We are a consumer brand selling small indoor toys, which we have made under contract. For next season we want a hand-sensing flying ball: a palm-sized ball under spinning rotor blades that hovers over the player's hand.

The maker is a toy factory with its own moulding, machining and assembly, and regular suppliers of castings, pressings, springs, rubber, wire goods, electronics, motors and cells.

1. Volume: 500,000 a year.
2. Play: no handset. It notices a palm or the floor from at least 150 mm above, rises at least 0.5 m, sinks, and does it again. It steadies itself after a push. The ball may drift round slowly but must not spin with its blades.
3. Endurance: 6 minutes of flight per charge, drawing no more than 2.7 W at 3.7 V in hover.
4. Mass: 25 g, charging lead included.
5. Size: ball no more than 60 mm across, whole toy no more than 135 mm tall, blades within a 165 mm circle.
6. Charging: from any 5 V USB-A port by a lead with a micro-B plug (metal shell 6.85 x 1.8 mm), in 45 minutes or less. The blades must not be able to start while it is plugged in.
7. Falls: it will drop from 2 m onto wooden floors, often several times per charge, and must fly again.
8. Safety: indoor use by children from 8 years. A blade that hits something must give way, and a rotor that is held must lose its drive within 0.5 s. The cell may be reached only with a tool. It must pass EN 71-1, EN IEC 62115 and ASTM F963.
9. Display: the ball glows from inside in play, and the toy can hang upright from a 2 mm hook.

**Design reasoning**

**Keeping the ball from spinning**

I start from weight, because everything else follows from it. My first sum of the pieces gives 22.7 g in the air, or 0.22 N. The rise in item 2 needs something in hand, so I aim for a full thrust of 1.25 times that, 0.28 N.

One rotor is the simplest layout. It would take about 4.4 mN·m at the mast, and the ball takes the same torque the other way. With some 15 g at a 20 mm radius, the ball's inertia is about 6 x 10⁻⁶ kg·m², so it would make its first full turn in little over a tenth of a second. I need two rotors turning in opposite senses on one mast.

They could have a motor each. A second motor like the one I need weighs 2.65 g. Two smaller ones would win that back, but their speeds drift apart, and then the ball turns unless something measures it. A small reversing wheel and its pin weigh about 0.2 g and lock the speeds together by their teeth. So I use one motor. Some torque difference will remain, because the lower rotor works in the upper one's wake. The brief allows a slow drift.

**The power budget**

The blades sweep 149 mm. Ideal hover over that disc takes 0.22 N x 2.3 m/s = 0.5 W. I allow 1.1 W at the motor shaft for blade drag and gear losses, which is 0.55 mN·m at 19,000 rpm. Through 8 to 1 the rotors make about 2,400 rpm.

The motor is a coreless 7 x 16. With its ordinary magnet it gives 0.77 mN·m per ampere, so hover takes 0.55 / 0.77 = 0.71 A, or 0.75 A with the electronics. That is 2.8 W, over the brief's 2.7, and a 75 mAh cell lasts 6 minutes with nothing to spare. So I order it with a stronger magnet, for 0.85 mN·m per ampere and a free speed of 41,500 rpm at 3.7 V. Hover takes 0.55 / 0.85 + 0.04 = 0.69 A with the electronics, and the cell lasts 6.5 minutes. The motor is rated 0.7 mN·m, and 1.25 times the thrust asks for 0.69. That leaves almost nothing for an error in the 1.1 W or for added weight, so its heat in bursts must be measured before I settle on it.

Why not use the whole 165 mm circle? The same thrust would come at (149/165)² = 0.82 of the speed, so the ratio grows to about 9.8 and the main wheels to 78 teeth. The motor moves 2.1 mm outward, and the leads looping over its top touch the shell. A larger ball costs about 0.4 g per millimetre of radius. I stay at 149.

**Three meshes in two layers**

Module 0.3 gives an 8-tooth pinion, a 19-tooth idler and two 64-tooth wheels, 19.6 mm across. The pinion's upper half drives the lower rotor's wheel. Its lower half drives the idler, which drives the upper rotor's wheel one level down. Each stands at least 0.4 mm clear of the wheel it must not touch. A caught rotor stalls the motor at 1.8 mN·m, or 1.8 / 1.2 = 1.5 N on a pinion tooth. Over a 1.4 mm face, with a form factor of 0.25, that is 14 MPa, which is easy for plastic. A sudden catch adds the other rotor's momentum, and that blow is still to be worked out. Every mesh pairs PA6 with acetal, so no tooth runs on its own material.

The lower rotor turns on a 2.0 mm stainless tube with a 0.2 wall. The upper one turns on a 1.4 mm spring-steel shaft inside it, 0.1 clear all round. Brass bushes and moulded bores guide both. The upper rotor's lift passes from its wheel to the one above and on into the flange of the tube's bush, so no clip is needed.

**Steady with nobody steering**

A rotor alone follows whatever tilt the ball takes. I put a weighted bar over each rotor. It keeps its plane, and two links rock the blade grip to bring the rotor back. One bar on the upper rotor would save about a gram and some height, but the lower rotor would then follow every tilt. With no pilot to correct it, I pay for two.

The bars set the height. The lower one pivots 10.4 above its grip, and at its 14° stop the weight's edge rises another 12.5. With 29.5 between the grips, the weights pass about 2 mm under the upper blades. Bringing the heads 3 mm closer would make them collide.

Each blade hangs on a 1.5 mm pin and is held out only by its spin: 0.6 g at 42 mm and 2,400 rpm pulls 1.6 N. Struck, it swings 45° back or 90° forward. At rest, a folded blade can lie against a tilted bar. That looks untidy but should clear as the rotors run up, which trials must confirm. The upper bar carries the hanging loop.

**Packing the ball**

The motor stands behind the mast and the cell in front: 2.65 g x 10.8 mm against 2.25 g x 14.1 mm, or 29 against 32 g·mm. The cell's corners reach about 22 mm from the centre, and a 50 mm ball with a 0.72 wall leaves 24.3. Each further 0.1 mm of wall would weigh 0.7 g.

For the hand I choose an infrared emitter and a 38 kHz receiver looking down. An ultrasonic pair is bulkier and would have to listen through rotor noise. A black sleeve takes the emitter through the shell, so its light can't reach the receiver inside the ball. These, the micro-B socket and the switch sit on one half-moon board, with their openings along the seam, where a straight-pull mould can form them. Motor and cell leads end in plugs with three and two poles, so they can't be swapped. A fork on the frame keeps the motor leads off the gears.

At 500,000 a year every rigid plastic piece is injection moulded, with 0.6° of draft on most long walls. Shell and blades are PP, which bends before it breaks. Frame, cover, hubs and links are PA6. Grips and bars are acetal. The bushes are turned brass, and the shaft's flat and notch are ground. Motor, cell, switch, connectors, screws and lead are bought.

The gearbox goes together first: bush, idler pin, motor, tube, then the lower head pressed on. Turned mast down, it takes the idler and shaft by their own weight, and the cover closes it. It then lies on the rear shell's posts with the cell taped on. The board and plugs follow, and four screws close the ball. The upper head goes on last, on the shaft's flat, with a cross screw. It comes off the same way. The lower head is pressed on, and only about 16 mm lies between its grip screws and the ball, so changing a lower blade needs a very short bit.

**What the brief gets**

- Volume: the processes suit 500,000 a year, but mould cavities, cycle times and assembly times are still to be worked out.
- Sensing at 150 mm, the 0.5 m rise, steadiness and slow drift: to be tested. Bursts will weaken as the cell runs down.
- 6 minutes: to be tested. It is 75 mAh / 0.69 A = 6.5 on paper in steady hover, and bursts eat into it. Flights must show that they take no more than the half minute.
- 2.7 W: to be tested. On paper it is 0.69 A x 3.7 V = 2.55 W. The 0.15 W to spare must cover the motor's own friction and any error in my 1.1 W, so the draw in hover has to be measured. The stronger magnet lowers the free speed, so the climb on a low cell has to be tested.
- 25 g with lead: missed. 22.7 g plus a 5 g lead is about 28 g; the shell is the largest share. Thinning it would cost strength in falls, so I ask the buyer: may the 25 g apply to the toy without its lead?
- Size: met. The ball is 50 mm with a lens 1.4 proud, the height at most 121, with the upper bar on its stop, and the blade circle 149.
- Charging: the plug's 6.85 x 1.8 shell fits the socket's 6.9 x 1.9 mouth. 75 mAh at 150 mA is 30 minutes plus the tail, so 45 is to be tested. No start on the lead: missed. USB power holds the controller in reset, but with a dead port, or a power bank that shuts off, the motor can start. The circuit must sense the plug itself.
- 2 m falls: missed on paper if the upper head takes the landing, otherwise to be tested. The mast is the weak spot. If the tube alone carries a side blow at the upper grip, it yields at 0.46 mm³ x 640 MPa / 41.8 mm = 7 N. The fall brings 0.22 N x 2 m = 0.44 J, which 7 N needs 63 mm to stop. The tube and the inner shaft, which alone carries the upper head, must both be stronger, and so must the frame's neck, with bushes, wheels and hubs to suit. Twice the strength still needs 31 mm, so drop tests must show that folding blades and bending bars give that much. Each gram added takes 0.65 A x 3.7 V / 22.7 = 0.11 W of the 0.15 W that the motor leaves in hover.
- Blades that give way: missed beyond the first 45° backward, where a post stops them. That draws the tip in only from 74.5 to 71.5 mm from the mast, so the post and its groove must allow a wider swing. Drive cut within 0.5 s: to be tested. The controller is set to act after 0.2 s without back EMF.
- Cell behind screws: met as drawn, by four with a cross recess. Drops must show that the shell stays shut. The three standards: to be tested, motor heat above all. Of the 2.55 W drawn, only 1.1 W reaches the motor's shaft, and most of the rest heats the motor.
- Glow: to be tested, with four LEDs, not in the model yet, behind a thin white wall. Hook: met. A 2 mm hook goes through the loop with about 2.6 mm left above the hub.

The model that follows still has the weak tube, shaft and neck. I won't release it until all three are stronger, the parts around the mast are changed to suit, the blades' swing and the charging lockout are put right, and the buyer has agreed on weight.

design.py (build123d, millimetres) builds the pieces and their assembly, and ends with product, the parts list, where each made piece names the folder of its shop programs. Its other words: bodies: what moves as one, the first standing still; joins: how the copies of a body hold; joints: a tree, each at 0 in the pose drawn; after: joints that move first; lifted: off the floor for this move; stops: copies that meet at the end of a range; loops: pins that close a linkage; couples: gears, screws, belts and cables; cables: drawn only; order: each copy with the way it comes from, and how far; show: about six seconds of the product at work; beside: lies by the product; in_place: wound, tied or threaded where it sits; yearly: how many are made in a year; spec: the ratings, loads, sizes and flows of such a product; drives: what moves each axis; balances: it walks, flies, swims or balances. Part 1 of 2:

FILE: design.py
"""Hand-sensing flying ball: one motor, two coaxial rotors, two flybars."""

import math

from build123d import *


UPPER, LOWER = -1, 1  # hand of each rotor: the upper one turns clockwise from above, the lower one anticlockwise
DRAFT = 0.6
SLOPE = math.tan(math.radians(DRAFT))
PRESS, PIN_PRESS = 0.04, 0.01  # interference in plastic of shafts and bushes, and of the flybars' pins
KNURL_RISE = 0.08  # what the crests of their knurls add to it
RUNNING = 0.12  # play of a shaft or pin in a moulded bore
PLAY = 0.1  # end float and room at a face
LEAD_IN, CHAMFER = 0.15, 0.3  # a lead-in is 0.3 long: half as wide in thin walls, at 45 degrees elsewhere
ROOT_FILLET = 0.25
BASE = (Align.CENTER, Align.CENTER, Align.MIN)
HANGING = (Align.CENTER, Align.CENTER, Align.MAX)

BALL_TURN = -29
TURN = {LOWER: -37.5, UPPER: 34.5}
TEETER_LIMIT = {UPPER: 15, LOWER: 14}
TEETER = {hand: hand * limit for hand, limit in TEETER_LIMIT.items()}
FOLDS = {UPPER: (54, 53), LOWER: (72, 40)}  # forward, of the blade at +x and at -x

# Self-tapping screws
SCREW_D, SCREW_PITCH, SCREW_HEAD_D, SCREW_HEAD_H = 1.2, 0.4, 2.0, 0.7
SCREW_PILOT, SCREW_CLEAR = 0.95, 1.35
SHORT_SCREW, LONG_SCREW, SHELL_SCREW = 3.5, 4, 12

# Ball. Its pieces stand about its centre, with the seam in the XZ plane.
BALL_R = 25
SHELL_WALL = 0.72
NECK_HOLE = 3.45
GATE_MARK_D, GATE_MARK_DEEP, GATE_D = 2.8, 0.15, 1.2  # the dimple round the gate at each pole
EAR_T, EAR_D = 1.8, 4.6
BOARD_T, BOARD_BACK = 0.8, -1.3
BOARD_FRONT = BOARD_BACK - BOARD_T
EARS = [(12.8, -0.7), (-15.3, 5.8)]  # screws that clamp the frame
BOARD_SCREW, TOP_SCREW = (-6.4, -15.6), (-3.4, 18)
WELLS = [*[(*at, EAR_T, -EAR_T / 2) for at in EARS], (*BOARD_SCREW, BOARD_T, BOARD_FRONT), (*TOP_SCREW, 0, BOARD_FRONT)]  # x, z, what is clamped, y of the floor
WELL_BORE, WELL_D, WELL_FLOOR = 2.2, 3.9, 0.8
POST_D, POST_HOLE, POST_RIB_T, POST_RIB_OUT = 3, 3.15, 0.7, 0.6  # the posts are tubes; the ends of their three ribs seat the ears and the board
POST_BORE, POST_GRIP, CORE_L = 1.5, 3, 10.5  # their cores step down from the screw's way to its pilot, which runs on toward the wall
BOARD_PEG, PEG_D, PEG_HOLE, PEG_TUBE_D = (12.6, -16.8), 1.1, 1.3, 2.4
LUG_X, LUG_T = 20.2, 1.2  # lugs over the board take the push of the charging plug
TAB_ANGLES, TAB_W, TAB_T, TAB_OUT = (-100, -40, 40, 100), 3, 0.8, 1.0  # tabs that line the halves up
RECEIVER_ANGLE, SOCKET_ANGLE, SWITCH_ANGLE = -35, -10, 18  # along the seam, from straight down
OPENINGS = [(RECEIVER_ANGLE, 5.5, -0.5, 5.2), (SOCKET_ANGLE, 8, -1.6, 1.5), (SWITCH_ANGLE, 5, -0.7, 1.8)]  # angle, width, from y, to y
EMITTER_X, EMITTER_HOLE = 17.2, 3.7

# Gears
# The pinion's teeth are left full, and the backlash comes off the wheels. Contact ratio is 1.3 at the pinion, and over 1 with the centres 0.1 apart; the bearings' play opens them by 0.08 at most.
MODULE, PRESSURE_ANGLE, BACKLASH, DEDENDUM = 0.3, 20, 0.08, 1.5
PINION_TEETH, IDLER_TEETH, GEAR_TEETH = 8, 19, 64
PINION_SHIFT, IDLER_SHIFT, GEAR_SHIFT = 0.5, 0.1, -0.5
PINION_TIP_R, IDLER_TIP_R, GEAR_TIP_R = 1.62, 3.2, 9.8
MOTOR_CENTRES, IDLER_CENTRES, PINION_CENTRES = MODULE * (PINION_TEETH + GEAR_TEETH) / 2, 12.4, 4.2
RATIO = PINION_TEETH / GEAR_TEETH
GEAR_FACE, GEAR_RIM_R, GEAR_WEB, GEAR_HUB_D, GEAR_HUB_PROUD = 1.4, 8.2, 0.8, 3.6, 0.4
GEAR_HOLES, GEAR_HOLE_D, GEAR_HOLE_R = 5, 5, 5.2
GEAR_GATE_R, IDLER_GATE_R, GEAR_GATE_D = 3.1, 1.8, 0.6  # the gates lie outside the faces that run
TUBE_GEAR_Z, TUBE_GEAR_HUB, TUBE_SEAT = -0.5, 3.8, 2.9  # top of the hub, its length, depth of the tube in it
SHAFT_GEAR_Z, SHAFT_GEAR_HUB = TUBE_GEAR_Z - TUBE_GEAR_HUB - PLAY, 2.6
PINION_L, PINION_Z, IDLER_Z = 3.8, -4.3, -6.5  # each stands 0.4 or more clear of the wheel that it must not drive
GEAR_FLOOR = 0.5  # the pinion and the shaft's gear are pressed on until their shafts meet this floor
MOTOR_ANGLE = 90
IDLER_ANGLE = MOTOR_ANGLE - math.degrees(math.acos((MOTOR_CENTRES**2 + IDLER_CENTRES**2 - PINION_CENTRES**2) / (2 * MOTOR_CENTRES * IDLER_CENTRES)))
IDLER_PIN_D, IDLER_PIN_L, IDLER_PIN_TOP, IDLER_PLAY = 1, 8, -0.3, 0.08  # the pin is pressed into the frame, to the floor of its hole

# Motor and cell
MOTOR_D, MOTOR_L, MOTOR_SHAFT_D, MOTOR_SHAFT_OUT, MOTOR_NOSE_D, MOTOR_NOSE_H = 7, 16, 1, 4, 2.5, 0.5
MOTOR_PRESS, MOTOR_WIRE, CELL_WIRE = 0.1, 0.8, 0.7  # the post of the top screw stands over the motor, and keeps it in its sleeve
CELL_T, CELL_W, CELL_L, CELL_HEAD, CELL_Z = 5, 12.5, 23.5, 3.5, 1.5
TAPE_T, TAPE_W, TAPE_L = 0.5, 7.5, 11

# Frame and gear cover but for the neck
DECK_T, RIB_T, RIB_H = 0.7, 0.8, 6
NECK_D = 3.2  # 3 would leave too thin a wall to fill
NECK_TOP, NECK_BORE, NECK_BEARING = 30, 2.14, 3  # the bore and the bush let the tube's knurl through
COLUMN_FOOT_D, COLUMN_FOOT_H = 4.3, 4
SLEEVE_D, SLEEVE_H, PINION_HOLE, MOTOR_Z, LEDGE_T = 8.2, 8, 3.6, 0.2, 0.6
WALL_Y, WALL_W, WALL_T, WALL_UP, WALL_DOWN = -10.7, 8, 0.8, 7.5, 4.5
ARM_X, ARM_H, ARM_FLANGE = 10.2, 2.6, 3.2
LEGS, LEG_D, LEG_PILOT_DEPTH = [(-8.2, 9), (8.2, -9)], 2.6, 4
PIN_BOSS_D = 2.3
FORK_Y, FORK_EYE, FORK_THROAT = 16, (2.0, 1.2), 0.7
COVER_Z, COVER_T, COVER_R, COVER_CUP_D, COVER_CUP_H = SHAFT_GEAR_Z - SHAFT_GEAR_HUB - PLAY, 0.7, 9.6, 3.9, 0.6  # a push down the mast sets it on the board's edge
COVER_WINDOWS, COVER_WINDOW_D, COVER_WINDOW_R = 4, 5.8, 5.6
BUSH_D, BUSH_BORE, BUSH_L, BUSH_FLANGE_D, BUSH_FLANGE_T = 2.8, 2.1, 2.6, 3.8, 0.4

# Rotor heads. Their pieces stand about the middle of the grip's axis, with the span along X.
HEAD_Z = {LOWER: 67.3, UPPER: 96.8}
HUB_D, HUB_BOTTOM, HUB_TOP, COLLAR_D, COLLAR_H = 3.2, -3.4, 12, 3.6, 1
TRUNNION_D, TRUNNION_X, SHOULDER_T = 1.5, 4.4, 1.8
PIVOT_BOSS_D, PIVOT_BOSS_Y = 2.2, 2.0
PIVOT_PIN_D, PIVOT_PIN_L, PIVOT_HEAD_D, PIVOT_HEAD_H, PIVOT_PLAY = 0.8, 2.1, 1.4, 0.3, 0.08  # pressed in up to its head
LOCK_BOSS_D, LOCK_BOSS_Y, LOCK_X, LOCK_Z = 2.8, 2.8, 0.8, 5.2  # the upper hub's screw passes through a notch of the shaft, like a cotter
HUB_SEAT = {LOWER: 2.5, UPPER: 7.6}  # where the tube and the shaft end in their hubs
PHASE = 50  # the flybar leads the blades
# Two lugs under each flybar meet its hub. On the stops the lower weights pass 2.1 under the spread upper blades, and 3.7 under the upper weights.
STOP_LUG_H, STOP_LUG_W, STOP_LUG_T, STOP_LAND = 3.2, 1.4, 0.9, 0.8
SHOULDER_X = HUB_D / 2 / math.cos(math.radians(PHASE))
STUD_R, STUD_BALL, STUD_NECK, STUD_ROOT = 7.6, 1.8, 0.9, 1.5
LINK_L, LINK_EYE_D, LINK_T, LINK_W, LINK_PIP, LINK_MOUTH = 10.4, 3.1, 1.1, 1.3, 0.5, 1.65
LINK_SOCKET = STUD_BALL + RUNNING
GRIP_W, GRIP_WAIST_X, GRIP_ARM_W, GRIP_END_X = 7.6, 3.2, 4.6, 16.2
GRIP_TOP_H, GRIP_ARM_T, GRIP_WINDOW = 2.6, 1.0, 5.8
PLATE_T, PLATE_PAD_T, PLATE_SEAT, PLATE_WINDOW = 1.2, 1.6, 1.0, 4.9  # its window stays clear of the hub
GRIP_SCREW_X = 6.3
BLADE_PIN_X, BLADE_PIN_D, BLADE_PIN_PLAY = 12, 1.5, 0.2
FOLD_BACK, FOLD_FORWARD = 45, 90  # a struck blade swings back until the post stops it, or forward until the flank of its root lies on the grip's block
STOP_R, STOP_D, STOP_ANGLE = 3.4, 1.6, -24  # the post runs in a groove of half the root's thickness, which leaves the root whole
ROOT_R, ROOT_FLARE, ROOT_FLANK, ROOT_GATE_X = 2.4, 15, 4, -2.2
ROOT_T, ROOT_FLAT, ROOT_BLEND = GRIP_TOP_H - GRIP_ARM_T - RUNNING, 4.4, 10
BLADE_Z = (GRIP_TOP_H - GRIP_ARM_T) / 2
BLOCK_SLANT = math.radians(ROOT_FLARE + FOLD_FORWARD - 90)
GRIP_NOSE_X = BLADE_PIN_X - ROOT_R / math.cos(BLOCK_SLANT)
GRIP_BLOCK_X = GRIP_NOSE_X - GRIP_ARM_W / 2 * math.tan(BLOCK_SLANT)
BLADE_L = 62.5
CAMBER = [(7.5, 2.2, 0.7), (-2.5, 0.2, 0.76), (-12.5, -4.8, 0.84)]  # y, height, thickness: from the leading side to the trailing side
BLADE_PLAN = [(4.2, 3.9, 1), (6.6, 6.3, 3), (60, 4.6, 5), (BLADE_L + 0.5, -5.0, 2), (13, -11.6, 3), (7.6, -3.9, 4)]  # x, y, corner radius
BAR_ROD_D, BAR_WEIGHT_X = 1.5, 40.5
WEIGHT_D, WEIGHT_T, WEIGHT_EDGE = 8, 3.8, 0.5
BAR_FRAME_X, BAR_FRAME_Y, BAR_CHEEK_X, BAR_FRAME_T, BAR_WINDOW_L = 6.4, 3.3, 1.8, 1.8, 6
LOOP_H, LOOP_T, LOOP_TOP_T = 7.4, 1.6, 1.1

# Shafts. Gears, bushes and the lower hub sit on diamond knurls, which are drawn smooth
TUBE_D, TUBE_WALL = 2.0, 0.2
SHAFT_D = 1.4  # it runs in the top bush, the tube's gear and the cover, clear of the tube
TOP_BUSH_D, TOP_BUSH_BORE, TOP_BUSH_L, SHAFT_WAY = 2.1, 1.45, 2.5, 1.6
JOURNAL_D, JOURNAL_L, SHAFT_CHAMFER = 1, 2.2, 0.1  # its lower end, whose shoulder stops the gear
FLAT_L, FLAT_X, NOTCH_L, NOTCH_X, SHAFT_SLIP = 5, 0.5, 1.3, 0.2, 0.05  # its upper end: the flat clocks and drives the hub, the notch takes the screw
TUBE_Z = BALL_R + TUBE_GEAR_Z - TUBE_SEAT
TUBE_L = HEAD_Z[LOWER] + HUB_SEAT[LOWER] - TUBE_Z
SHAFT_END = SHAFT_GEAR_Z - SHAFT_GEAR_HUB + GEAR_FLOOR - JOURNAL_L
SHAFT_Z = BALL_R + SHAFT_END
SHAFT_L = HEAD_Z[UPPER] + HUB_SEAT[UPPER] - SHAFT_Z
NOTCH_Z = HEAD_Z[UPPER] + LOCK_Z - SHAFT_Z

# Board and its parts but for what looks out of the ball. The board's x and y are the ball's x and z.
BOARD_R, BOARD_TOP, BOARD_NOTCH, BOARD_CORNER = 23.8, -8.2, (14.9, -11.1), 0.8
LEAD_D, LEAD_HOLE, LEAD_PITCH, LEAD_OUT = 0.5, 0.9, 2.54, 0.5
RECEIVER_R, RECEIVER_W, RECEIVER_T, RECEIVER_H = 22.4, 5.4, 2.2, 6.35  # Vishay Minimold, upright on its leads, with its lens in the window
LENS_D, LENS_OUT, LENS_H = 5, 3.9, 3.75
SOCKET_R, SOCKET_W, SOCKET_H, SOCKET_BACK, SOCKET_FRONT, SOCKET_SHEET = 20.8, 7.4, 2.4, 1.5, 3.5, 0.25
SWITCH_R, SWITCH_L, SWITCH_W, SWITCH_H, SWITCH_TURN, SWITCH_MID = 20.5, 8.5, 3.7, 3.5, 90, 1.85
SWITCH_LEVER, SWITCH_LEVER_X, SWITCH_LEVER_Y, SWITCH_TRAVEL, SWITCH_WAYS = 4, 2, 1.5, 2, 2  # the lever stands 1.2 out of the ball
SWITCH_PITCH, SWITCH_PIN = 2.5, 0.6
EMITTER_D, EMITTER_FLANGE_D, EMITTER_FLANGE_T, EMITTER_L, EMITTER_Z, EMITTER_LEAD_Z = 3, 3.8, 1, 5.2, -12.2, -9.7
# The emitter's sleeve covers its flange, is potted at the back, and runs through the shell to a mitre just outside it: no infrared strays inside the ball.
SHADE_WALL, SHADE_BACK, SHADE_MITRE, SHADE_R = 0.2, 0.9, 44, BALL_R + 0.1
# Both sockets face the open front. The motor's has three poles with the middle one empty, so that the plugs can't be swapped.
CELL_HEADER_AT, MOTOR_HEADER_AT, CELL_POLES, MOTOR_POLES = (-1.5, -13.7), (4.8, -13.7), 2, 3
HEADER_SIDE, HEADER_L, HEADER_H, HEADER_WALL, HEADER_FLOOR, HEADER_PITCH = 1.5, 4.5, 1.5, 0.5, 0.3, 1.2
WIRE_NOTCH = (4, 2.2)  # the motor's leads pass here, under the gear cover

LEAD_AT, CORD_D, TIE_D = (-78, 8), 2.2, 1.2
A_PLUG_AT, A_PLUG_TURN, A_GRIP, A_SHELL = (7.9, -27.6), -70, (16, 15.4, 7), (12, 12, 4.5)  # length, width, height; USB-A
B_PLUG_AT, B_PLUG_TURN, B_GRIP, B_SHELL = (24.1, -18.5), -33, (12.5, 8.4, 5.4), (6, 6.85, 1.8)  # USB micro-B
A_RELIEF, B_RELIEF, A_TAIL_W, B_TAIL_W, PLUG_SHEET = 8, 4.5, 11, 8, 0.3
A_SEAM, SEAM_W = [(-1, 0), (2, 0), (1.8, -0.7), (4.2, -0.7), (4, 0), (8, 0), (7.8, 0.7), (10.2, 0.7), (10, 0), (13, 0)], 0.15
CORD_WAY = [(-2.2, 1.2, 3.3), (-11, 12.5, 1.2), (-22.5, 28.5, 1.6), (-22, 29, 13), (-11, 17.5, 12), (0.2, 1.2, 4.9)]
TIE_AT, TIE_TURN, TIE_R = (-0.9, 1, 4.2), 124, 3.8
TIE_TAILS = [[(-6.4, -0.5, 6), (-9.5, 5, 4.6), (-12, 9.5, 4.4), (-14.5, 10, 3.4)], [(-6.2, 1.5, 2), (-9.5, 5.5, 0.9), (-13.5, 9, 0.8), (-16.5, 13, 0.8)]]


def polar(radius, angle):
    return radius * math.cos(math.radians(angle)), radius * math.sin(math.radians(angle))


def meshed(teeth, turn, toward, other_teeth):
    """The turn at which a wheel that lies in the direction toward meshes with this one."""
    return toward + 180 - (180 - teeth * (toward - turn)) / other_teeth


def rock(hand, teeter):
    """How far the links rock the grip when the flybar teeters."""
    return math.degrees(math.asin(-hand * math.sin(math.radians(PHASE)) * math.sin(math.radians(teeter))))


MOTOR_AT, IDLER_AT = polar(MOTOR_CENTRES, MOTOR_ANGLE), polar(IDLER_CENTRES, IDLER_ANGLE)
PINION_TURN = meshed(GEAR_TEETH, 0, MOTOR_ANGLE, PINION_TEETH)
IDLER_TURN = meshed(PINION_TEETH, PINION_TURN, math.degrees(math.atan2(IDLER_AT[1] - MOTOR_AT[1], IDLER_AT[0] - MOTOR_AT[0])), IDLER_TEETH)
SHAFT_GEAR_TURN = meshed(IDLER_TEETH, IDLER_TURN, IDLER_ANGLE + 180, GEAR_TEETH)
ROCK_LIMIT = {hand: abs(rock(hand, limit)) for hand, limit in TEETER_LIMIT.items()}
CELL_Y = WALL_Y - WALL_T / 2 - TAPE_T


# ---------------------------------------------------------------- features that several pieces share
def along_y(x, y, z, way=1):
    """A plane at that point whose normal is +Y, or -Y."""
    return Plane((x, y, z), x_dir=(1, 0, 0), z_dir=(0, way, 0))


def drafted_post(plane, d, length):
    """A round post that grows from its tip, for draft."""
    return Solid.make_cone(d / 2, d / 2 + SLOPE * length, length, plane)


def turned(points):
    """A profile of (radius, height) revolved about Z."""
    with BuildPart(mode=Mode.PRIVATE) as body:
        with BuildSketch(Plane.XZ):
            Polygon(*points, align=None)
        revolve()
    return body.part


def seat_bore(d, mouth, end):
    """A round seat along Z from its mouth to its end, with a lead-in."""
    r, way = d / 2, math.copysign(1, end - mouth)
    return turned([(0, mouth), (r + LEAD_IN, mouth), (r, mouth + way * 2 * LEAD_IN), (r, end), (0, end)])


def lead_in(d, wide=CHAMFER):
    """The funnel at the mouth of a hole that runs down from z = 0."""
    return turned([(0, 0), (d / 2 + wide, 0), (d / 2, -CHAMFER), (0, -CHAMFER)])


def gear_outline(teeth, shift, tip_r, backlash=BACKLASH):
    """Involute teeth, one of them on +X."""
    alpha, pitch_r = math.radians(PRESSURE_ANGLE), MODULE * teeth / 2
    base_r, root_r = pitch_r * math.cos(alpha), pitch_r - MODULE * (DEDENDUM - shift)
    at_base = (MODULE * (math.pi / 2 + 2 * shift * math.tan(alpha)) - backlash) / (2 * pitch_r) + math.tan(alpha) - alpha
    start = max(base_r, root_r)
    radii = [start + (tip_r - start) * k / 3 for k in range(4)]
    flank = [(r, math.degrees(at_base - math.tan(math.acos(base_r / r)) + math.acos(base_r / r))) for r in radii]
    foot, pitch, edges = flank[0][1], 360 / teeth, []
    for middle in (k * pitch for k in range(teeth)):
        for side in (-1, 1):
            edges.append(Edge.make_spline([Vector(polar(r, middle + side * half)) for r, half in flank]))
            if start > root_r:
                edges.append(Edge.make_line(polar(root_r, middle + side * foot), polar(start, middle + side * foot)))
        edges.append(Edge.make_three_point_arc(*[polar(tip_r, middle + side * flank[-1][1]) for side in (-1, 0, 1)]))
        edges.append(Edge.make_three_point_arc(*[polar(root_r, middle + turn) for turn in (foot, pitch / 2, pitch - foot)]))
    return Face(Wire(edges))


def ball_stud(root):
    """A ball stud along +Y."""
    with BuildPart(mode=Mode.PRIVATE) as stud:
        with BuildSketch():
            Polygon((0, root), (STUD_ROOT / 2, root), (STUD_NECK / 2, STUD_R - 1.2), (STUD_NECK / 2, STUD_R), (0, STUD_R), align=None)
            with Locations((0, STUD_R)):
                Circle(STUD_BALL / 2)
            split(bisect_by=Plane.YZ)
        revolve(axis=Axis.Y)
    return stud.part


# ---------------------------------------------------------------- ball
def seam_openings():
    """What is cut from the seam: the neck's hole, the emitter's hole and the windows of receiver, socket and switch."""
    neck = Solid.make_cylinder(NECK_HOLE / 2, 4, Plane.XY.offset(BALL_R - 2))
    emitter = Solid.make_cylinder(EMITTER_HOLE / 2, 10, Plane((EMITTER_X, 0, EMITTER_Z), z_dir=(0, 0, -1)))
    return [neck, emitter, *[Rot(0, -angle, 0) * Solid.make_box(width, y1 - y0, 4, Plane((-width / 2, y0, -BALL_R - 2))) for angle, width, y0, y1 in OPENINGS]]


def half_shell(side):
    """The half at -Y or at +Y."""
    with BuildPart(mode=Mode.PRIVATE) as shell:
        with BuildSketch():
            Circle(BALL_R)
            Circle(BALL_R - SHELL_WALL, mode=Mode.SUBTRACT)
            Rectangle(BALL_R, BALL_R, align=(Align.MIN, Align.MIN if side > 0 else Align.MAX), mode=Mode.INTERSECT)
        revolve(axis=Axis.Y)
        with Locations(along_y(0, side * BALL_R, 0, side)):
            under = -SHELL_WALL - GATE_MARK_DEEP
            add(turned([(0, under), (GATE_MARK_D / 2, under), (GATE_MARK_D, -SHELL_WALL), (0, -SHELL_WALL / 2)]))
            add(turned([(GATE_D / 2, 0), (GATE_D / 2, -GATE_MARK_DEEP), (GATE_MARK_D / 2 - GATE_MARK_DEEP, -GATE_MARK_DEEP), (GATE_MARK_D / 2, 0)]), mode=Mode.SUBTRACT)
        add(seam_openings(), mode=Mode.SUBTRACT)
    return shell.part


def mid_wall():
    """The ball to the middle of its wall, where posts and tabs end."""
    return Solid.make_sphere(BALL_R - SHELL_WALL / 2, Plane.XZ)


def post_roots(shell):
    """Where the posts and wells meet the inside of the ball."""
    return [edge for edge in shell.edges() if all(abs((edge @ t).length - BALL_R + SHELL_WALL) < 0.01 and BALL_R / 3 < abs((edge @ t).Y) < BALL_R - 1.5 for t in (0, 0.5, 1))]


def screw_well(x, z, floor):
    """The room for a screw's head and its driver."""
    return drafted_post(along_y(x, floor - WELL_FLOOR, z, -1), WELL_BORE, BALL_R)


def post_core(x, z, mouth, d, way=1):
    """The hole in a post, down to the level of the wall or as far as a core pin reaches."""
    wall = math.sqrt((BALL_R - SHELL_WALL) ** 2 - (math.hypot(x, z) + d / 2) ** 2)
    deep = min(wall - way * mouth, CORE_L)
    return Solid.make_cone(d / 2, d / 2 - SLOPE * deep, deep, along_y(x, mouth, z, way))


def make_front_shell():
    with BuildPart() as shell:
        for x, z, _, floor in WELLS:
            add(drafted_post(along_y(x, floor, z, -1), WELL_D, BALL_R))
        add(drafted_post(along_y(BOARD_PEG[0], BOARD_FRONT, BOARD_PEG[1], -1), PEG_TUBE_D, BALL_R))  # holds the board on its peg
        add(mid_wall(), mode=Mode.INTERSECT)
        add(half_shell(-1))
        fillet(post_roots(shell), ROOT_FILLET)
        with BuildPart():
            with BuildSketch(Plane.XZ.offset(-BOARD_BACK)):
                with Locations((0, BOARD_TOP + LEAD_IN + LUG_T / 2)), GridLocations(2 * BALL_R, 0, 2, 1):
                    Rectangle(2 * (BALL_R - LUG_X), LUG_T)
            extrude(amount=BALL_R / 2, taper=-DRAFT)
            add(mid_wall(), mode=Mode.INTERSECT)
        for x, z, _, floor in WELLS:
            add(screw_well(x, z, floor), mode=Mode.SUBTRACT)
            with Locations(along_y(x, floor, z, -1)):
                Cylinder(SCREW_CLEAR / 2, WELL_FLOOR, align=BASE, mode=Mode.SUBTRACT)
        add(post_core(*BOARD_PEG, BOARD_FRONT, PEG_D, -1), mode=Mode.SUBTRACT)
    return shell.part


def make_rear_shell():
    tab_r = BALL_R - SHELL_WALL - LEAD_IN - TAB_T
    posts = [*[(x, z, POST_D, floor + clamped, clamped) for x, z, clamped, floor in WELLS], (*BOARD_PEG, PEG_D, BOARD_BACK, BOARD_T)]
    with BuildPart() as shell:
        for x, z, d, shoulder, _ in posts:
            add(drafted_post(along_y(x, shoulder, z), d, 2 * BALL_R))
        for angle in TAB_ANGLES:
            with BuildSketch(Plane.XZ.rotated((0, angle, 0))):
                with Locations((0, tab_r)):
                    Rectangle(TAB_W, 2 * TAB_T, align=(Align.CENTER, Align.MIN))
            extrude(amount=-BALL_R / 3, taper=-2 * DRAFT)
        add(mid_wall(), mode=Mode.INTERSECT)
        add(half_shell(1))
        fillet(post_roots(shell), ROOT_FILLET)
        for angle in TAB_ANGLES:
            with BuildSketch(Plane.XZ.rotated((0, angle, 0))):
                with Locations((0, tab_r)):
                    Rectangle(TAB_W, TAB_T, align=(Align.CENTER, Align.MIN))
            extrude(amount=TAB_OUT, taper=5)
        for x, z, d, shoulder, clamped in posts:
            if clamped:
                with BuildPart():
                    for turn in (0, 120, 240):
                        with BuildSketch(along_y(x, shoulder, z)):
                            Rectangle(d / 2 + POST_RIB_OUT, POST_RIB_T, rotation=turn, align=(Align.MIN, Align.CENTER))
                        extrude(amount=BALL_R, taper=-DRAFT)
                    add(mid_wall(), mode=Mode.INTERSECT)
                r, top = d / 2, clamped - 2 * PLAY  # a pilot for the ear or the board, just short of the other half
                with Locations(along_y(x, shoulder, z, -1)):
                    add(turned([(0, 0), (r, 0), (r, top - CHAMFER), (r - LEAD_IN, top), (0, top)]))
        for x, z, _, floor in WELLS:
            step = floor - WELL_FLOOR + SHELL_SCREW - POST_GRIP
            with Locations(along_y(x, step, z, -1)):
                add(turned([(0, 0), (SCREW_PILOT / 2, 0), (POST_BORE / 2, CHAMFER), (POST_BORE / 2 + SLOPE * (step - floor), step - floor), (0, step - floor)]), mode=Mode.SUBTRACT)
            add(post_core(x, z, step, SCREW_PILOT), mode=Mode.SUBTRACT)
    return shell.part


# ---------------------------------------------------------------- gearbox
def make_frame():
    bearing, seat = NECK_TOP - NECK_BEARING, (BUSH_D - PRESS) / 2
    motor_r, sleeve_top = (MOTOR_D - MOTOR_PRESS) / 2, MOTOR_Z + SLEEVE_H
    with BuildPart() as frame:
        with BuildSketch():  # deck
            Circle(COLUMN_FOOT_D / 2 + 1)
            with Locations(MOTOR_AT):
                Circle(SLEEVE_D / 2 + 0.2)
            with Locations(IDLER_AT):
                Circle(PIN_BOSS_D / 2 + 0.4)
            Rectangle(WALL_W / 2, 2 * -WALL_Y)
            with Locations((0, WALL_Y + 0.6)):
                Rectangle(WALL_W, WALL_T + 1.2)
            SlotCenterPoint((0, 0), LEGS[0], LEG_D + 0.2)
            Rectangle(2 * ARM_X, ARM_FLANGE)
            with Locations((0, FORK_Y - 0.5)):
                RectangleRounded(FORK_EYE[0] + 1.6, FORK_EYE[1] + 2.6, 1)
            with Locations((0, FORK_Y)):  # the fork keeps the motor's leads off the gears
                SlotOverall(*FORK_EYE, mode=Mode.SUBTRACT)
                Rectangle(FORK_THROAT, 3, align=(Align.CENTER, Align.MIN), mode=Mode.SUBTRACT)
        extrude(amount=DECK_T)
        add(turned([(0, 0), (COLUMN_FOOT_D / 2, 0), (COLUMN_FOOT_D / 2 - SLOPE * COLUMN_FOOT_H, COLUMN_FOOT_H),
                    (NECK_D / 2 + SLOPE * (NECK_TOP - RIB_H - 1), RIB_H + 1), (NECK_D / 2, NECK_TOP), (0, NECK_TOP)]))
        with Locations(MOTOR_AT):
            Cone(SLEEVE_D / 2 + SLOPE * sleeve_top, SLEEVE_D / 2, sleeve_top, align=BASE)
            Cylinder(SLEEVE_D / 2 - 0.1, LEDGE_T - MOTOR_Z, align=HANGING)
        with BuildSketch():  # rib from the cell's wall through the column to the sleeve
            Rectangle(RIB_T, 2 * -WALL_Y)
        extrude(amount=RIB_H, taper=DRAFT)
        for height in (WALL_UP, -WALL_DOWN):
            with BuildSketch():
                with Locations((0, WALL_Y)):
                    Rectangle(WALL_W, WALL_T)
            extrude(amount=height, taper=DRAFT)
        with BuildSketch(Plane.XZ):  # arms and ears
            Rectangle(2 * ARM_X, ARM_H, align=(Align.CENTER, Align.MIN))
            for x, z in EARS:
                root = math.copysign(ARM_X, x)
                Polygon(*[(root, 0), (x, z - ARM_H / 2), (x, z + ARM_H / 2), (root, ARM_H)][:: 1 if x > 0 else -1], align=None)
            with Locations(*EARS):
                Circle(EAR_D / 2)
                Circle(POST_HOLE / 2, mode=Mode.SUBTRACT)
        extrude(amount=EAR_T / 2, both=True)
        with Locations(*[along_y(x, EAR_T / 2, z) for x, z in EARS]):
            add(lead_in(POST_HOLE, LEAD_IN), mode=Mode.SUBTRACT)
        with Locations(*LEGS):
            add(turned([(0, 0), (0, COVER_Z), (LEG_D / 2 - SLOPE * -COVER_Z - LEAD_IN, COVER_Z), (LEG_D / 2 - SLOPE * -COVER_Z, COVER_Z + LEAD_IN), (LEG_D / 2, 0)]))
        with Locations(*[(x, y, COVER_Z) for x, y in LEGS]):
            Cylinder(SCREW_PILOT / 2, LEG_PILOT_DEPTH, align=BASE, mode=Mode.SUBTRACT)
        with Locations(MOTOR_AT):
            add(turned([(0, -1), (PINION_HOLE / 2, -1), (PINION_HOLE / 2, MOTOR_Z), (motor_r, MOTOR_Z), (motor_r, sleeve_top - 0.5), (motor_r + 0.2, sleeve_top), (0, sleeve_top)]), mode=Mode.SUBTRACT)
        with Locations((*IDLER_AT, IDLER_Z + PINION_L + PLAY)):
            Cylinder(PIN_BOSS_D / 2, -(IDLER_Z + PINION_L + PLAY), align=BASE)
        with Locations(IDLER_AT):
            add(seat_bore(IDLER_PIN_D - PRESS, IDLER_Z + PINION_L + PLAY, IDLER_PIN_TOP), mode=Mode.SUBTRACT)
        add(turned([(0, 0), (seat + LEAD_IN, 0), (seat, 2 * LEAD_IN), (seat, BUSH_L + 0.2), (NECK_BORE / 2 + SLOPE * (bearing - BUSH_L), BUSH_L + 0.2),
                    (NECK_BORE / 2, bearing), (NECK_BORE / 2, NECK_TOP), (0, NECK_TOP)]), mode=Mode.SUBTRACT)
    return frame.part


def make_gear_cover():
    """Its upper face lies on z = 0."""
    with BuildPart() as cover:
        with BuildSketch():
            Circle(COVER_R)
            SlotCenterPoint((0, 0), LEGS[0], COVER_CUP_D + 0.2)
            SlotCenterPoint(Vector(IDLER_AT) * 0.8, IDLER_AT, PIN_BOSS_D + 1.2)
            with PolarLocations(COVER_WINDOW_R, COVER_WINDOWS):
                Circle(COVER_WINDOW_D / 2, mode=Mode.SUBTRACT)
        extrude(amount=-COVER_T)
        with Locations(*LEGS):  # cups that centre it on the frame's legs
            add(turned([(LEG_D / 2, 0), (COVER_CUP_D / 2, 0), (COVER_CUP_D / 2, COVER_CUP_H), (LEG_D / 2 + LEAD_IN / 2, COVER_CUP_H)]))
            Hole(SCREW_CLEAR / 2)
        boss, floor = IDLER_Z - PLAY - COVER_Z, IDLER_PIN_TOP - IDLER_PIN_L - 2 * PLAY - COVER_Z
        with Locations((*IDLER_AT, boss)):  # steadies the end of the idler's pin
            Cylinder(PIN_BOSS_D / 2 + PLAY, boss - floor + COVER_T, align=HANGING)
            add(seat_bore(IDLER_PIN_D + SHAFT_SLIP, 0, floor - boss), mode=Mode.SUBTRACT)
        Cylinder(PIN_BOSS_D / 2, COVER_Z - SHAFT_END, align=HANGING)  # bearing of the inner shaft
        Hole((JOURNAL_D + RUNNING) / 2)
        add(lead_in(JOURNAL_D + RUNNING), mode=Mode.SUBTRACT)
    return cover.part


def make_bush():
    """The flange's seat lies on z = 0."""
    r, bore = BUSH_D / 2, BUSH_BORE / 2
    with BuildPart() as bush:
        with BuildSketch(Plane.XZ):
            Polygon((bore, CHAMFER - BUSH_FLANGE_T), (bore + CHAMFER, -BUSH_FLANGE_T), (BUSH_FLANGE_D / 2, -BUSH_FLANGE_T), (BUSH_FLANGE_D / 2, 0), (r, 0), (r, BUSH_L - 2 * LEAD_IN), (r - PLAY, BUSH_L), (bore, BUSH_L), align=None)
        revolve()
    return bush.part


def main_gear(hub):
    """Toothed rim, web and hub; the hub's top lies on z = 0."""
    with BuildPart(mode=Mode.PRIVATE) as gear:
        with BuildSketch(Plane.XY.offset(-GEAR_HUB_PROUD)):
            add(gear_outline(GEAR_TEETH, GEAR_SHIFT, GEAR_TIP_R))
            Circle(GEAR_RIM_R, mode=Mode.SUBTRACT)
        extrude(amount=GEAR_FACE, dir=(0, 0, -1))
        with BuildSketch(Plane.XY.offset(-GEAR_HUB_PROUD - GEAR_FACE / 2)):
            Circle(GEAR_RIM_R)
            with PolarLocations(GEAR_HOLE_R, GEAR_HOLES):
                Circle(GEAR_HOLE_D / 2, mode=Mode.SUBTRACT)
        extrude(amount=GEAR_WEB / 2, both=True)
        Cylinder(GEAR_HUB_D / 2, hub, align=HANGING)
        on_web = [edge for edge in gear.edges().filter_by(GeomType.CIRCLE) if abs(edge.arc_center.Z + GEAR_HUB_PROUD + GEAR_FACE / 2) < GEAR_WEB / 2 + 0.01]
        fillet([edge for edge in on_web if abs(edge.radius - GEAR_HOLE_D / 2) > 0.01], ROOT_FILLET)
    return gear.part


def make_tube_gear():
    with BuildPart() as gear:
        add(main_gear(TUBE_GEAR_HUB))
        add(seat_bore(TUBE_D - PRESS, 0, -TUBE_SEAT), mode=Mode.SUBTRACT)
        Hole((SHAFT_D + RUNNING) / 2)  # guides the inner shaft
        with Locations(Plane.XY.offset(-TUBE_GEAR_HUB).reverse()):
            add(lead_in(SHAFT_D + RUNNING), mode=Mode.SUBTRACT)
    return gear.part


def make_shaft_gear():
    with BuildPart() as gear:
        add(main_gear(SHAFT_GEAR_HUB))
        add(seat_bore(SHAFT_D - PRESS, 0, GEAR_FLOOR - SHAFT_GEAR_HUB), mode=Mode.SUBTRACT)
        Hole((JOURNAL_D + SHAFT_SLIP) / 2)
    return gear.part


def make_pinion():
    with BuildPart() as gear:
        with BuildSketch():
            add(gear_outline(PINION_TEETH, PINION_SHIFT, PINION_TIP_R, backlash=0))
        extrude(amount=PINION_L, dir=(0, 0, 1))
        add(seat_bore(MOTOR_SHAFT_D - PRESS, PINION_L, GEAR_FLOOR), mode=Mode.SUBTRACT)
    return gear.part


def make_idler():
    with BuildPart() as gear:
        with BuildSketch():
            add(gear_outline(IDLER_TEETH, IDLER_SHIFT, IDLER_TIP_R))
        extrude(amount=PINION_L, dir=(0, 0, 1))
        add(seat_bore(IDLER_PIN_D + IDLER_PLAY, PINION_L, 0), mode=Mode.SUBTRACT)
    return gear.part


def make_tube():
    with BuildPart() as tube:
        Cylinder(TUBE_D / 2, TUBE_L, align=BASE)
        chamfer(tube.edges().filter_by(GeomType.CIRCLE), SHAFT_CHAMFER)
        Hole(TUBE_D / 2 - TUBE_WALL)
    return tube.part


def make_shaft():
    """The flat and the notch face +X."""
    r, journal = SHAFT_D / 2, JOURNAL_D / 2
    with BuildPart() as shaft:
        with BuildSketch(Plane.XZ):
            Polygon((0, 0), (journal - LEAD_IN, 0), (journal, CHAMFER), (journal, JOURNAL_L), (r, JOURNAL_L), (r, SHAFT_L - CHAMFER), (r - LEAD_IN, SHAFT_L), (0, SHAFT_L), align=None)
        revolve()
        for x, z, length in ((FLAT_X, SHAFT_L - FLAT_L / 2, FLAT_L), (NOTCH_X, NOTCH_Z, NOTCH_L)):
            with Locations((x + r, 0, z)):
                Box(SHAFT_D, 2 * SHAFT_D, length, mode=Mode.SUBTRACT)
    return shaft.part


def make_cell_tape():
    with BuildPart() as tape:
        with BuildSketch():
            RectangleRounded(TAPE_W, TAPE_L, 1)
        extrude(amount=TAPE_T)
    return tape.part


# ---------------------------------------------------------------- rotor heads
def hub_body(hand):
    """The flybar swings about Y; the trunnions of the grip lie along the span, which trails X."""
    span = -hand * PHASE
    along, aside = Vector(polar(SHOULDER_X, span)), Vector(polar(SHOULDER_T / 2, span - hand * 90))
    with BuildPart(mode=Mode.PRIVATE) as hub:
        with Locations((0, 0, HUB_BOTTOM)):
            Cylinder(HUB_D / 2, HUB_TOP - HUB_BOTTOM, align=BASE)
        fillet(hub.edges().sort_by(Axis.Z)[-1], 0.3)
        with BuildSketch():  # shoulders, with their flanks along the mould's pull
            with PolarLocations(0, 2):
                Polygon(*[(HUB_D / 2 - 0.02, 0), (along.X - 0.02, along.Y), along + aside, aside][::-hand], align=None)
        extrude(amount=SHOULDER_T / 2, both=True)
        with PolarLocations(0, 2, span), Locations(Plane.YZ.offset(HUB_D / 4)):
            r, length = TRUNNION_D / 2, TRUNNION_X - HUB_D / 4
            add(turned([(0, 0), (r, 0), (r, length - LEAD_IN), (r - LEAD_IN, length), (0, length)]))
        with Locations(along_y(0, 0, LINK_L)):
            Cylinder(PIVOT_BOSS_D / 2, 2 * PIVOT_BOSS_Y)
            Hole((PIVOT_PIN_D + PIVOT_PLAY) / 2)
        with Locations(*[along_y(0, way * PIVOT_BOSS_Y, LINK_L, way) for way in (1, -1)]):
            add(lead_in(PIVOT_PIN_D + PIVOT_PLAY, LEAD_IN), mode=Mode.SUBTRACT)
    return hub.part


def make_lower_hub():
    with BuildPart() as hub:
        add(hub_body(LOWER))
        with Locations((0, 0, HUB_BOTTOM)):
            Cylinder(COLLAR_D / 2, COLLAR_H, align=BASE)
        add(seat_bore(TUBE_D - PRESS, HUB_BOTTOM, HUB_SEAT[LOWER]), mode=Mode.SUBTRACT)
        seat = (TOP_BUSH_D - PRESS) / 2
        add(turned([(0, HUB_TOP), (seat + PLAY / 2, HUB_TOP), (seat, HUB_TOP - 2 * LEAD_IN), (seat, HUB_TOP - TOP_BUSH_L), (0, HUB_TOP - TOP_BUSH_L)]), mode=Mode.SUBTRACT)
        Hole(SHAFT_WAY / 2)
    return hub.part


def make_top_bush():
    """Its outer end lies on z = 0."""
    r, bore = TOP_BUSH_D / 2, TOP_BUSH_BORE / 2
    with BuildPart() as bush:
        with BuildSketch(Plane.XZ):
            Polygon((bore, 0), (r, 0), (r, TOP_BUSH_L - 2 * LEAD_IN), (r - PLAY, TOP_BUSH_L), (bore + PLAY, TOP_BUSH_L), (bore, TOP_BUSH_L - PLAY), align=None)
        revolve()
    return bush.part


def upper_bore():
    """Round and drafted below, with a flat in its seat."""
    d, flat, flat_z = SHAFT_D + SHAFT_SLIP, FLAT_X + SHAFT_SLIP / 2, HUB_SEAT[UPPER] - FLAT_L + PLAY
    with BuildPart(mode=Mode.PRIVATE) as bore:
        add(seat_bore(d, HUB_BOTTOM, HUB_SEAT[UPPER]))
        add(drafted_post(Plane.XY.offset(flat_z).reverse(), d, flat_z - HUB_BOTTOM))
        with BuildSketch(Plane.XZ):
            Polygon((d, flat_z), (d, HUB_TOP), (flat, HUB_TOP), (flat, flat_z + 2 * CHAMFER), (flat + CHAMFER, flat_z), align=None)
        extrude(amount=d, both=True, mode=Mode.SUBTRACT)
    return bore.part


def make_upper_hub():
    r, back = LOCK_BOSS_D / 2, -HUB_D / 2
    with BuildPart() as hub:
        add(hub_body(UPPER))
        with Locations(along_y(LOCK_X, 0, LOCK_Z, -1)):
            add(turned([(0, back), (r - CHAMFER, back), (r, back + CHAMFER), (r, LOCK_BOSS_Y - CHAMFER), (r - CHAMFER, LOCK_BOSS_Y), (0, LOCK_BOSS_Y)]))
            add(seat_bore(SCREW_PILOT, LOCK_BOSS_Y, back - PLAY), mode=Mode.SUBTRACT)
        add(upper_bore(), mode=Mode.SUBTRACT)
    return hub.part


def grip_block():
    """The wide middle of a grip, seen from above."""
    quarter = [(GRIP_BLOCK_X, GRIP_ARM_W / 2), (GRIP_WAIST_X, GRIP_W / 2)]
    half = quarter + [(-x, y) for x, y in quarter[::-1]]
    with BuildSketch(mode=Mode.PRIVATE) as block:
        Polygon(*half, *[(-x, -y) for x, y in half], align=None)
        fillet([v for v in block.vertices() if abs(v.X) < GRIP_BLOCK_X - 1], 4)
    return block.sketch


def trunnion_seat():
    return Solid.make_cylinder((TRUNNION_D + RUNNING) / 2, 2 * (TRUNNION_X + 2 * PLAY), Plane.YZ.offset(-TRUNNION_X - 2 * PLAY))


def grip_top(hand):
    """The upper half. Its posts and the pointed ends of its block stop the blades."""
    arm_z, stop = GRIP_TOP_H - GRIP_ARM_T, Vector(BLADE_PIN_X, 0) + Vector(polar(STOP_R, hand * STOP_ANGLE))
    with BuildPart(mode=Mode.PRIVATE) as top:
        with BuildSketch(Plane.XY.offset(arm_z)):
            RectangleRounded(2 * GRIP_END_X, GRIP_ARM_W, 1.2)
            add(grip_block())
        extrude(amount=GRIP_ARM_T)
        with BuildSketch():
            add(grip_block())
            with PolarLocations(0, 2):
                Polygon((GRIP_BLOCK_X, -GRIP_ARM_W / 2), (GRIP_NOSE_X, 0), (GRIP_BLOCK_X, GRIP_ARM_W / 2), align=None)
        extrude(amount=arm_z)
        fillet(top.faces().sort_by(Axis.Z)[-1].edges(), 0.3)
        with BuildSketch(Plane.XY.offset(BLADE_Z + PLAY)):
            with Locations(stop, -stop):
                Circle(STOP_D / 2)
        extrude(amount=arm_z - BLADE_Z - PLAY)
        with GridLocations(2 * BLADE_PIN_X, 0, 2, 1):
            r = BLADE_PIN_D / 2
            add(turned([(0, arm_z), (0, -PLATE_T), (r - LEAD_IN, -PLATE_T), (r, CHAMFER - PLATE_T), (r, arm_z)]))
        with BuildSketch():
            RectangleRounded(GRIP_WINDOW, GRIP_WINDOW, 0.6)
        extrude(amount=GRIP_TOP_H, mode=Mode.SUBTRACT)
        add(trunnion_seat(), mode=Mode.SUBTRACT)
        with GridLocations(2 * GRIP_SCREW_X, 0, 2, 1):
            add(seat_bore(SCREW_PILOT, 0, GRIP_TOP_H), mode=Mode.SUBTRACT)
    return top.part


def make_upper_grip():
    return grip_top(UPPER)


def make_lower_grip():
    return grip_top(LOWER)


def make_grip_plate():
    with BuildPart() as plate:
        with BuildSketch():
            RectangleRounded(2 * GRIP_END_X, GRIP_ARM_W, 1.2)
        extrude(amount=-PLATE_T)
        fillet(plate.faces().sort_by(Axis.Z)[0].edges(), 0.4)
        with BuildPart() as pad:
            with BuildSketch():
                add(grip_block())
            extrude(amount=-PLATE_PAD_T)
            fillet(pad.faces().sort_by(Axis.Z)[0].edges(), 0.35)
        with PolarLocations(0, 2):
            add(ball_stud(GRIP_W / 2 - 0.8))
        Box(GRIP_W, GRIP_W + 2 * PLAY, GRIP_TOP_H, align=BASE, mode=Mode.SUBTRACT)  # room for the upper half
        with BuildSketch():
            RectangleRounded(2 * (SHOULDER_X + PLAY), PLATE_WINDOW, 0.5)
        extrude(amount=-PLATE_PAD_T, mode=Mode.SUBTRACT)
        add(trunnion_seat(), mode=Mode.SUBTRACT)
        with GridLocations(2 * BLADE_PIN_X, 0, 2, 1):
            add(seat_bore(BLADE_PIN_D + RUNNING, 0, -PLATE_T), mode=Mode.SUBTRACT)
        with Locations(Plane.XY.offset(-PLATE_PAD_T).reverse()), GridLocations(2 * GRIP_SCREW_X, 0, 2, 1):
            CounterBoreHole(SCREW_CLEAR / 2, SCREW_HEAD_D / 2 + 0.2, PLATE_PAD_T - PLATE_SEAT)
    return plate.part


def blade_rows():
    """Sections from the flat root to the tip, in three runs: x, and (y, height, thickness) at three places across."""
    def row(x):
        t = min(max((x - ROOT_FLAT) / (ROOT_BLEND - ROOT_FLAT), 0), 1)
        share = t * t * (3 - 2 * t)
        return x, [(y, z * share, ROOT_T + (thick - ROOT_T) * share) for y, z, thick in CAMBER]
    blend = [ROOT_FLAT + (ROOT_BLEND - ROOT_FLAT) * k / 4 for k in range(5)]
    return [[row(x) for x in run] for run in ((-2 * ROOT_R, ROOT_FLAT), blend, (ROOT_BLEND, BLADE_L + 4))]


def blade(hand):
    """The pin's hole lies on Z, the span along +X, the leading edge toward hand * Y."""
    foot = Vector(polar(ROOT_R, 90 + ROOT_FLARE))
    heel = foot + Vector(polar(ROOT_FLANK, ROOT_FLARE))
    corners = [(foot.X, foot.Y, 0), (heel.X, heel.Y, 0), *BLADE_PLAN, (heel.X, -heel.Y, 0), (foot.X, -foot.Y, 0)]
    with BuildPart(mode=Mode.PRIVATE) as wing:
        for run in blade_rows():
            for x, across in run:
                with BuildSketch(Plane.YZ.offset(x)):
                    with BuildLine():
                        top, under = [Spline(*[(y, z + side * thick / 2) for y, z, thick in across]) for side in (1, -1)]
                        Line(top @ 0, under @ 0)
                        Line(top @ 1, under @ 1)
                    make_face()
            loft()
        with BuildSketch(Plane.XY.offset(-10)) as plan:
            Polygon(*[(x, y) for x, y, _ in corners[::-1]], align=None)
            for x, y, radius in BLADE_PLAN:
                fillet(plan.vertices().sort_by_distance((x, y, 0))[0], radius)
            Circle(ROOT_R)
            split(bisect_by=Plane.YZ.offset(ROOT_GATE_X))  # a flat keeps the gate's scar off the grip
        extrude(amount=20, mode=Mode.INTERSECT)
        with BuildSketch():  # the post's groove
            way = Edge.make_circle(STOP_R, start_angle=STOP_ANGLE - FOLD_FORWARD, end_angle=STOP_ANGLE + FOLD_BACK - math.degrees(RUNNING / STOP_R))
            SlotArc(way, STOP_D + 2 * RUNNING)
        extrude(amount=ROOT_T, mode=Mode.SUBTRACT)
        add(seat_bore(BLADE_PIN_D + BLADE_PIN_PLAY, ROOT_T / 2, -ROOT_T), mode=Mode.SUBTRACT)
        if hand == UPPER:
            mirror(about=Plane.XZ, mode=Mode.REPLACE)
    return wing.part


def make_upper_blade():
    return blade(UPPER)


def make_lower_blade():
    return blade(LOWER)

def flybar(hand):
    """The rod lies along X and swings about Y."""
    quarter = [(BAR_FRAME_X, BAR_ROD_D / 2 + 0.05), (BAR_CHEEK_X, BAR_FRAME_Y)]
    half = quarter + [(-x, y) for x, y in quarter[::-1]]
    window, limit = PIVOT_BOSS_Y + PLAY, math.radians(TEETER_LIMIT[hand])
    land = [((HUB_D / 2 + down * math.sin(limit)) / math.cos(limit), -down) for down in (STOP_LUG_H - STOP_LAND, STOP_LUG_H)]  # lies on the hub at the limit
    with BuildPart(mode=Mode.PRIVATE) as bar:
        with BuildSketch():  # the weight is a disc
            with Locations((BAR_WEIGHT_X, 0)):
                Circle(WEIGHT_D / 2)
        extrude(amount=WEIGHT_T / 2, both=True)
        fillet(bar.edges().filter_by(GeomType.CIRCLE).filter_by(lambda edge: abs(edge.arc_center.Z) > PLAY), WEIGHT_EDGE)
        with Locations(Plane.YZ.offset(BAR_FRAME_X - 1)):
            Cylinder(BAR_ROD_D / 2, BAR_WEIGHT_X - BAR_FRAME_X, align=BASE)
        fillet(bar.edges(Select.NEW), ROOT_FILLET)
        mirror(about=Plane.YZ)
        with BuildSketch() as lozenge:
            Polygon(*half, *[(-x, -y) for x, y in half], align=None)
            fillet([v for v in lozenge.vertices() if abs(v.X) < BAR_FRAME_X - 1], 2.5)
        extrude(amount=BAR_FRAME_T / 2, both=True)
        with PolarLocations(0, 2, -hand * PHASE):
            add(ball_stud(window + 0.6))
        with Locations(Plane.XZ):
            Cylinder(PIVOT_BOSS_D / 2, 2 * BAR_FRAME_Y)
        with BuildSketch():
            RectangleRounded(BAR_WINDOW_L, 2 * window, 1.4)
        extrude(amount=BAR_FRAME_T, both=True, mode=Mode.SUBTRACT)
        with BuildSketch(Plane.XZ):  # stop lugs
            Polygon((land[0][0], 0), *land, (land[1][0] + STOP_LUG_T, -STOP_LUG_H), (BAR_WINDOW_L / 2 + STOP_LUG_T, 0), align=None)
            mirror(about=Plane.YZ)
        extrude(amount=STOP_LUG_W / 2, both=True)
        if hand == UPPER:
            with BuildPart():  # hanging loop over the hub
                with BuildSketch(Plane.YZ):
                    Ellipse(BAR_FRAME_Y - 0.05, LOOP_H)
                    Ellipse(window - 0.02, LOOP_H - LOOP_TOP_T, mode=Mode.SUBTRACT)
                extrude(amount=LOOP_T, both=True)
                with BuildSketch(Plane.XZ):
                    Polygon((-LOOP_T / 2, 0), (LOOP_T / 2, 0), (LOOP_TOP_T / 2, LOOP_H + 0.5), (-LOOP_TOP_T / 2, LOOP_H + 0.5), align=None)
                extrude(amount=2 * BAR_FRAME_Y, both=True, mode=Mode.INTERSECT)
        with Locations(Plane.XZ):
            Hole((PIVOT_PIN_D - PIN_PRESS) / 2)
        with Locations(*[along_y(0, way * BAR_FRAME_Y, 0, way) for way in (1, -1)]):
            add(lead_in(PIVOT_PIN_D - PIN_PRESS, LEAD_IN), mode=Mode.SUBTRACT)
    return bar.part


def make_upper_flybar():
    return flybar(UPPER)


def make_lower_flybar():
    return flybar(LOWER)


def make_link():
    """Its eyes lie on the origin and on +Y, and snap over the ball studs along Z."""
    with BuildPart() as link:
        with BuildSketch():
            with Locations((0, LINK_L / 2)):
                Rectangle(LINK_W, LINK_L)
                SlotOverall(LINK_L + LINK_EYE_D + 2 * LINK_PIP, STUD_NECK, rotation=90)
            with Locations((0, 0), (0, LINK_L)):
                Circle(LINK_EYE_D / 2)
        extrude(amount=LINK_T / 2, both=True)
        with Locations((0, 0), (0, LINK_L)):
            Sphere(LINK_SOCKET / 2, mode=Mode.SUBTRACT)
        with BuildSketch():  # each mouth has a lip on two sides only, so the eye springs oval over the ball and off the mould's pin
            with Locations((0, 0), (0, LINK_L)):
                Circle(LINK_SOCKET / 2)
            with Locations((0, LINK_L / 2)):
                Rectangle(LINK_MOUTH, LINK_L + LINK_EYE_D, mode=Mode.INTERSECT)
        extrude(amount=LINK_T / 2, both=True, mode=Mode.SUBTRACT)
    return link.part


# ---------------------------------------------------------------- board
def on_rim(angle, radius):
    """On the board's back, in its coordinates: x along the rim, y outward, z away from the board."""
    return Rot(0, 0, angle) * Pos(0, -radius) * Rot(180, 0, 0)


def rim_holes(angle, radius, pitch):
    return [tuple((on_rim(angle, radius) * Pos(k * pitch, 0)).position)[:2] for k in (-1, 0, 1)]


RECEIVER_HOLES, SWITCH_HOLES = rim_holes(RECEIVER_ANGLE, RECEIVER_R, LEAD_PITCH), rim_holes(SWITCH_ANGLE, SWITCH_R, SWITCH_PITCH)
EMITTER_HOLES = [(EMITTER_X + k * LEAD_PITCH / 2, EMITTER_LEAD_Z) for k in (-1, 1)]


def make_board():
    with BuildPart() as board:
        with BuildSketch() as outline:
            Circle(BOARD_R)
            with Locations((0, BOARD_TOP)):
                Rectangle(2 * BOARD_R, BOARD_R, align=(Align.CENTER, Align.MAX), mode=Mode.INTERSECT)
            with Locations(BOARD_NOTCH):  # room for the emitter
                Rectangle(BOARD_R, BOARD_R, align=(Align.MIN, Align.MAX), mode=Mode.SUBTRACT)
            with Locations((MOTOR_HEADER_AT[0], BOARD_TOP)):
                Rectangle(*WIRE_NOTCH, align=(Align.CENTER, Align.MAX), mode=Mode.SUBTRACT)
            fillet(outline.vertices(), BOARD_CORNER)
            for places, d in (([BOARD_SCREW], POST_HOLE), ([BOARD_PEG], PEG_HOLE), (RECEIVER_HOLES + SWITCH_HOLES + EMITTER_HOLES, LEAD_HOLE)):
                with Locations(*places):
                    Circle(d / 2, mode=Mode.SUBTRACT)
        extrude(amount=BOARD_T)
    return board.part


# ---------------------------------------------------------------- bought parts
def screw(length):
    r = SCREW_D / 2
    with BuildPart(mode=Mode.PRIVATE) as body:
        Cylinder(SCREW_HEAD_D / 2, SCREW_HEAD_H, align=BASE)
        fillet(body.edges().sort_by(Axis.Z)[-1], 0.35)
        with Locations((0, 0, SCREW_HEAD_H)), PolarLocations(0, 2, angular_range=180):
            Box(1.2, 0.25, 0.9, mode=Mode.SUBTRACT)
        add(turned([(0, 0), (0, -length), (r - 0.25, -length), (r, SCREW_PITCH - length), (r, 0)]))
    return body.part


def make_short_screw():
    return screw(SHORT_SCREW)


def make_long_screw():
    return screw(LONG_SCREW)


def make_shell_screw():
    return screw(SHELL_SCREW)


def dowel(d, length):
    with BuildPart(mode=Mode.PRIVATE) as pin:
        Cylinder(d / 2, length, align=BASE)
        chamfer(pin.edges().filter_by(GeomType.CIRCLE), d / 10)
    return pin.part


def make_idler_pin():
    return dowel(IDLER_PIN_D, IDLER_PIN_L)


def make_pivot_pin():
    """The underside of its head lies on z = 0."""
    r = PIVOT_PIN_D / 2
    with BuildPart() as pin:
        Cylinder(PIVOT_HEAD_D / 2, PIVOT_HEAD_H, align=BASE)
        fillet(pin.edges().sort_by(Axis.Z)[-1], PLAY)
        add(turned([(0, 0), (0, -PIVOT_PIN_L), (r - PLAY, -PIVOT_PIN_L), (r, PLAY - PIVOT_PIN_L), (r, 0)]))
    return pin.part


def make_motor_can():
    """The front face lies on z = 0, the shaft points to +z."""
    with BuildPart() as can:
        Cylinder(MOTOR_D / 2, MOTOR_L, align=HANGING)
        fillet(can.edges().sort_by(Axis.Z)[-1], 0.4)
        Cylinder(MOTOR_NOSE_D / 2, MOTOR_NOSE_H, align=BASE)
        with Locations((0, 0, -MOTOR_L)):
            Cylinder(MOTOR_D / 2 - 0.5, 0.8, mode=Mode.SUBTRACT)  # the rear cap lies inside the rim
        with Locations((0, 0, MOTOR_NOSE_H)):
            Hole(MOTOR_SHAFT_D / 2 + 0.03, MOTOR_L - 2.4)
    return can.part


def make_motor_shaft():
    with BuildPart() as shaft:
        with Locations((0, 0, 3 - MOTOR_L)):
            add(dowel(MOTOR_SHAFT_D, MOTOR_SHAFT_OUT + MOTOR_L - 3))
    return shaft.part


def make_cell():
    """It lies on z = 0, with its protection board toward -y."""
    with BuildPart() as cell:
        with Locations((0, CELL_HEAD / 2)):
            Box(CELL_W, CELL_L - CELL_HEAD, CELL_T, align=BASE)
        fillet(cell.edges().filter_by(Axis.Y), 1.4)
        fillet(cell.faces().sort_by(Axis.Y)[-1].edges(), 0.6)
    return cell.part


def make_cell_guard():
    with BuildPart() as guard:
        with Locations((0, (CELL_HEAD - CELL_L) / 2, CELL_T / 2)):
            Box(CELL_W - 1.5, CELL_HEAD, CELL_T - 1.4)
        fillet(guard.faces().sort_by(Axis.Y)[0].edges(), 0.5)
    return guard.part


def bent_lead(x, y, z):
    """A lead that leaves a body at y and height z, and bends down through the board at y = 0."""
    with BuildPart(mode=Mode.PRIVATE) as lead:
        with BuildLine():
            FilletPolyline((x, y + 0.2, z), (x, 0, z), (x, 0, -BOARD_T - LEAD_OUT), radius=0.6)
        with BuildSketch(Plane((x, 0, -BOARD_T - LEAD_OUT))):
            Circle(LEAD_D / 2)
        sweep()
    return lead.part


def make_receiver():
    """It stands on the board and looks along +y."""
    with BuildPart() as receiver:
        Box(RECEIVER_W, RECEIVER_T, RECEIVER_H, align=BASE)
        with Locations(along_y(0, 0, LENS_H)):
            Cylinder(LENS_D / 2, LENS_OUT, align=BASE)
        fillet(receiver.faces().sort_by(Axis.Y)[-1].edges(), LENS_D / 2 - 0.05)
        with GridLocations(LEAD_PITCH - PLAY, 0, 3, 1):
            Cylinder(LEAD_D / 2, BOARD_T + LEAD_OUT, align=HANGING)
    return receiver.part
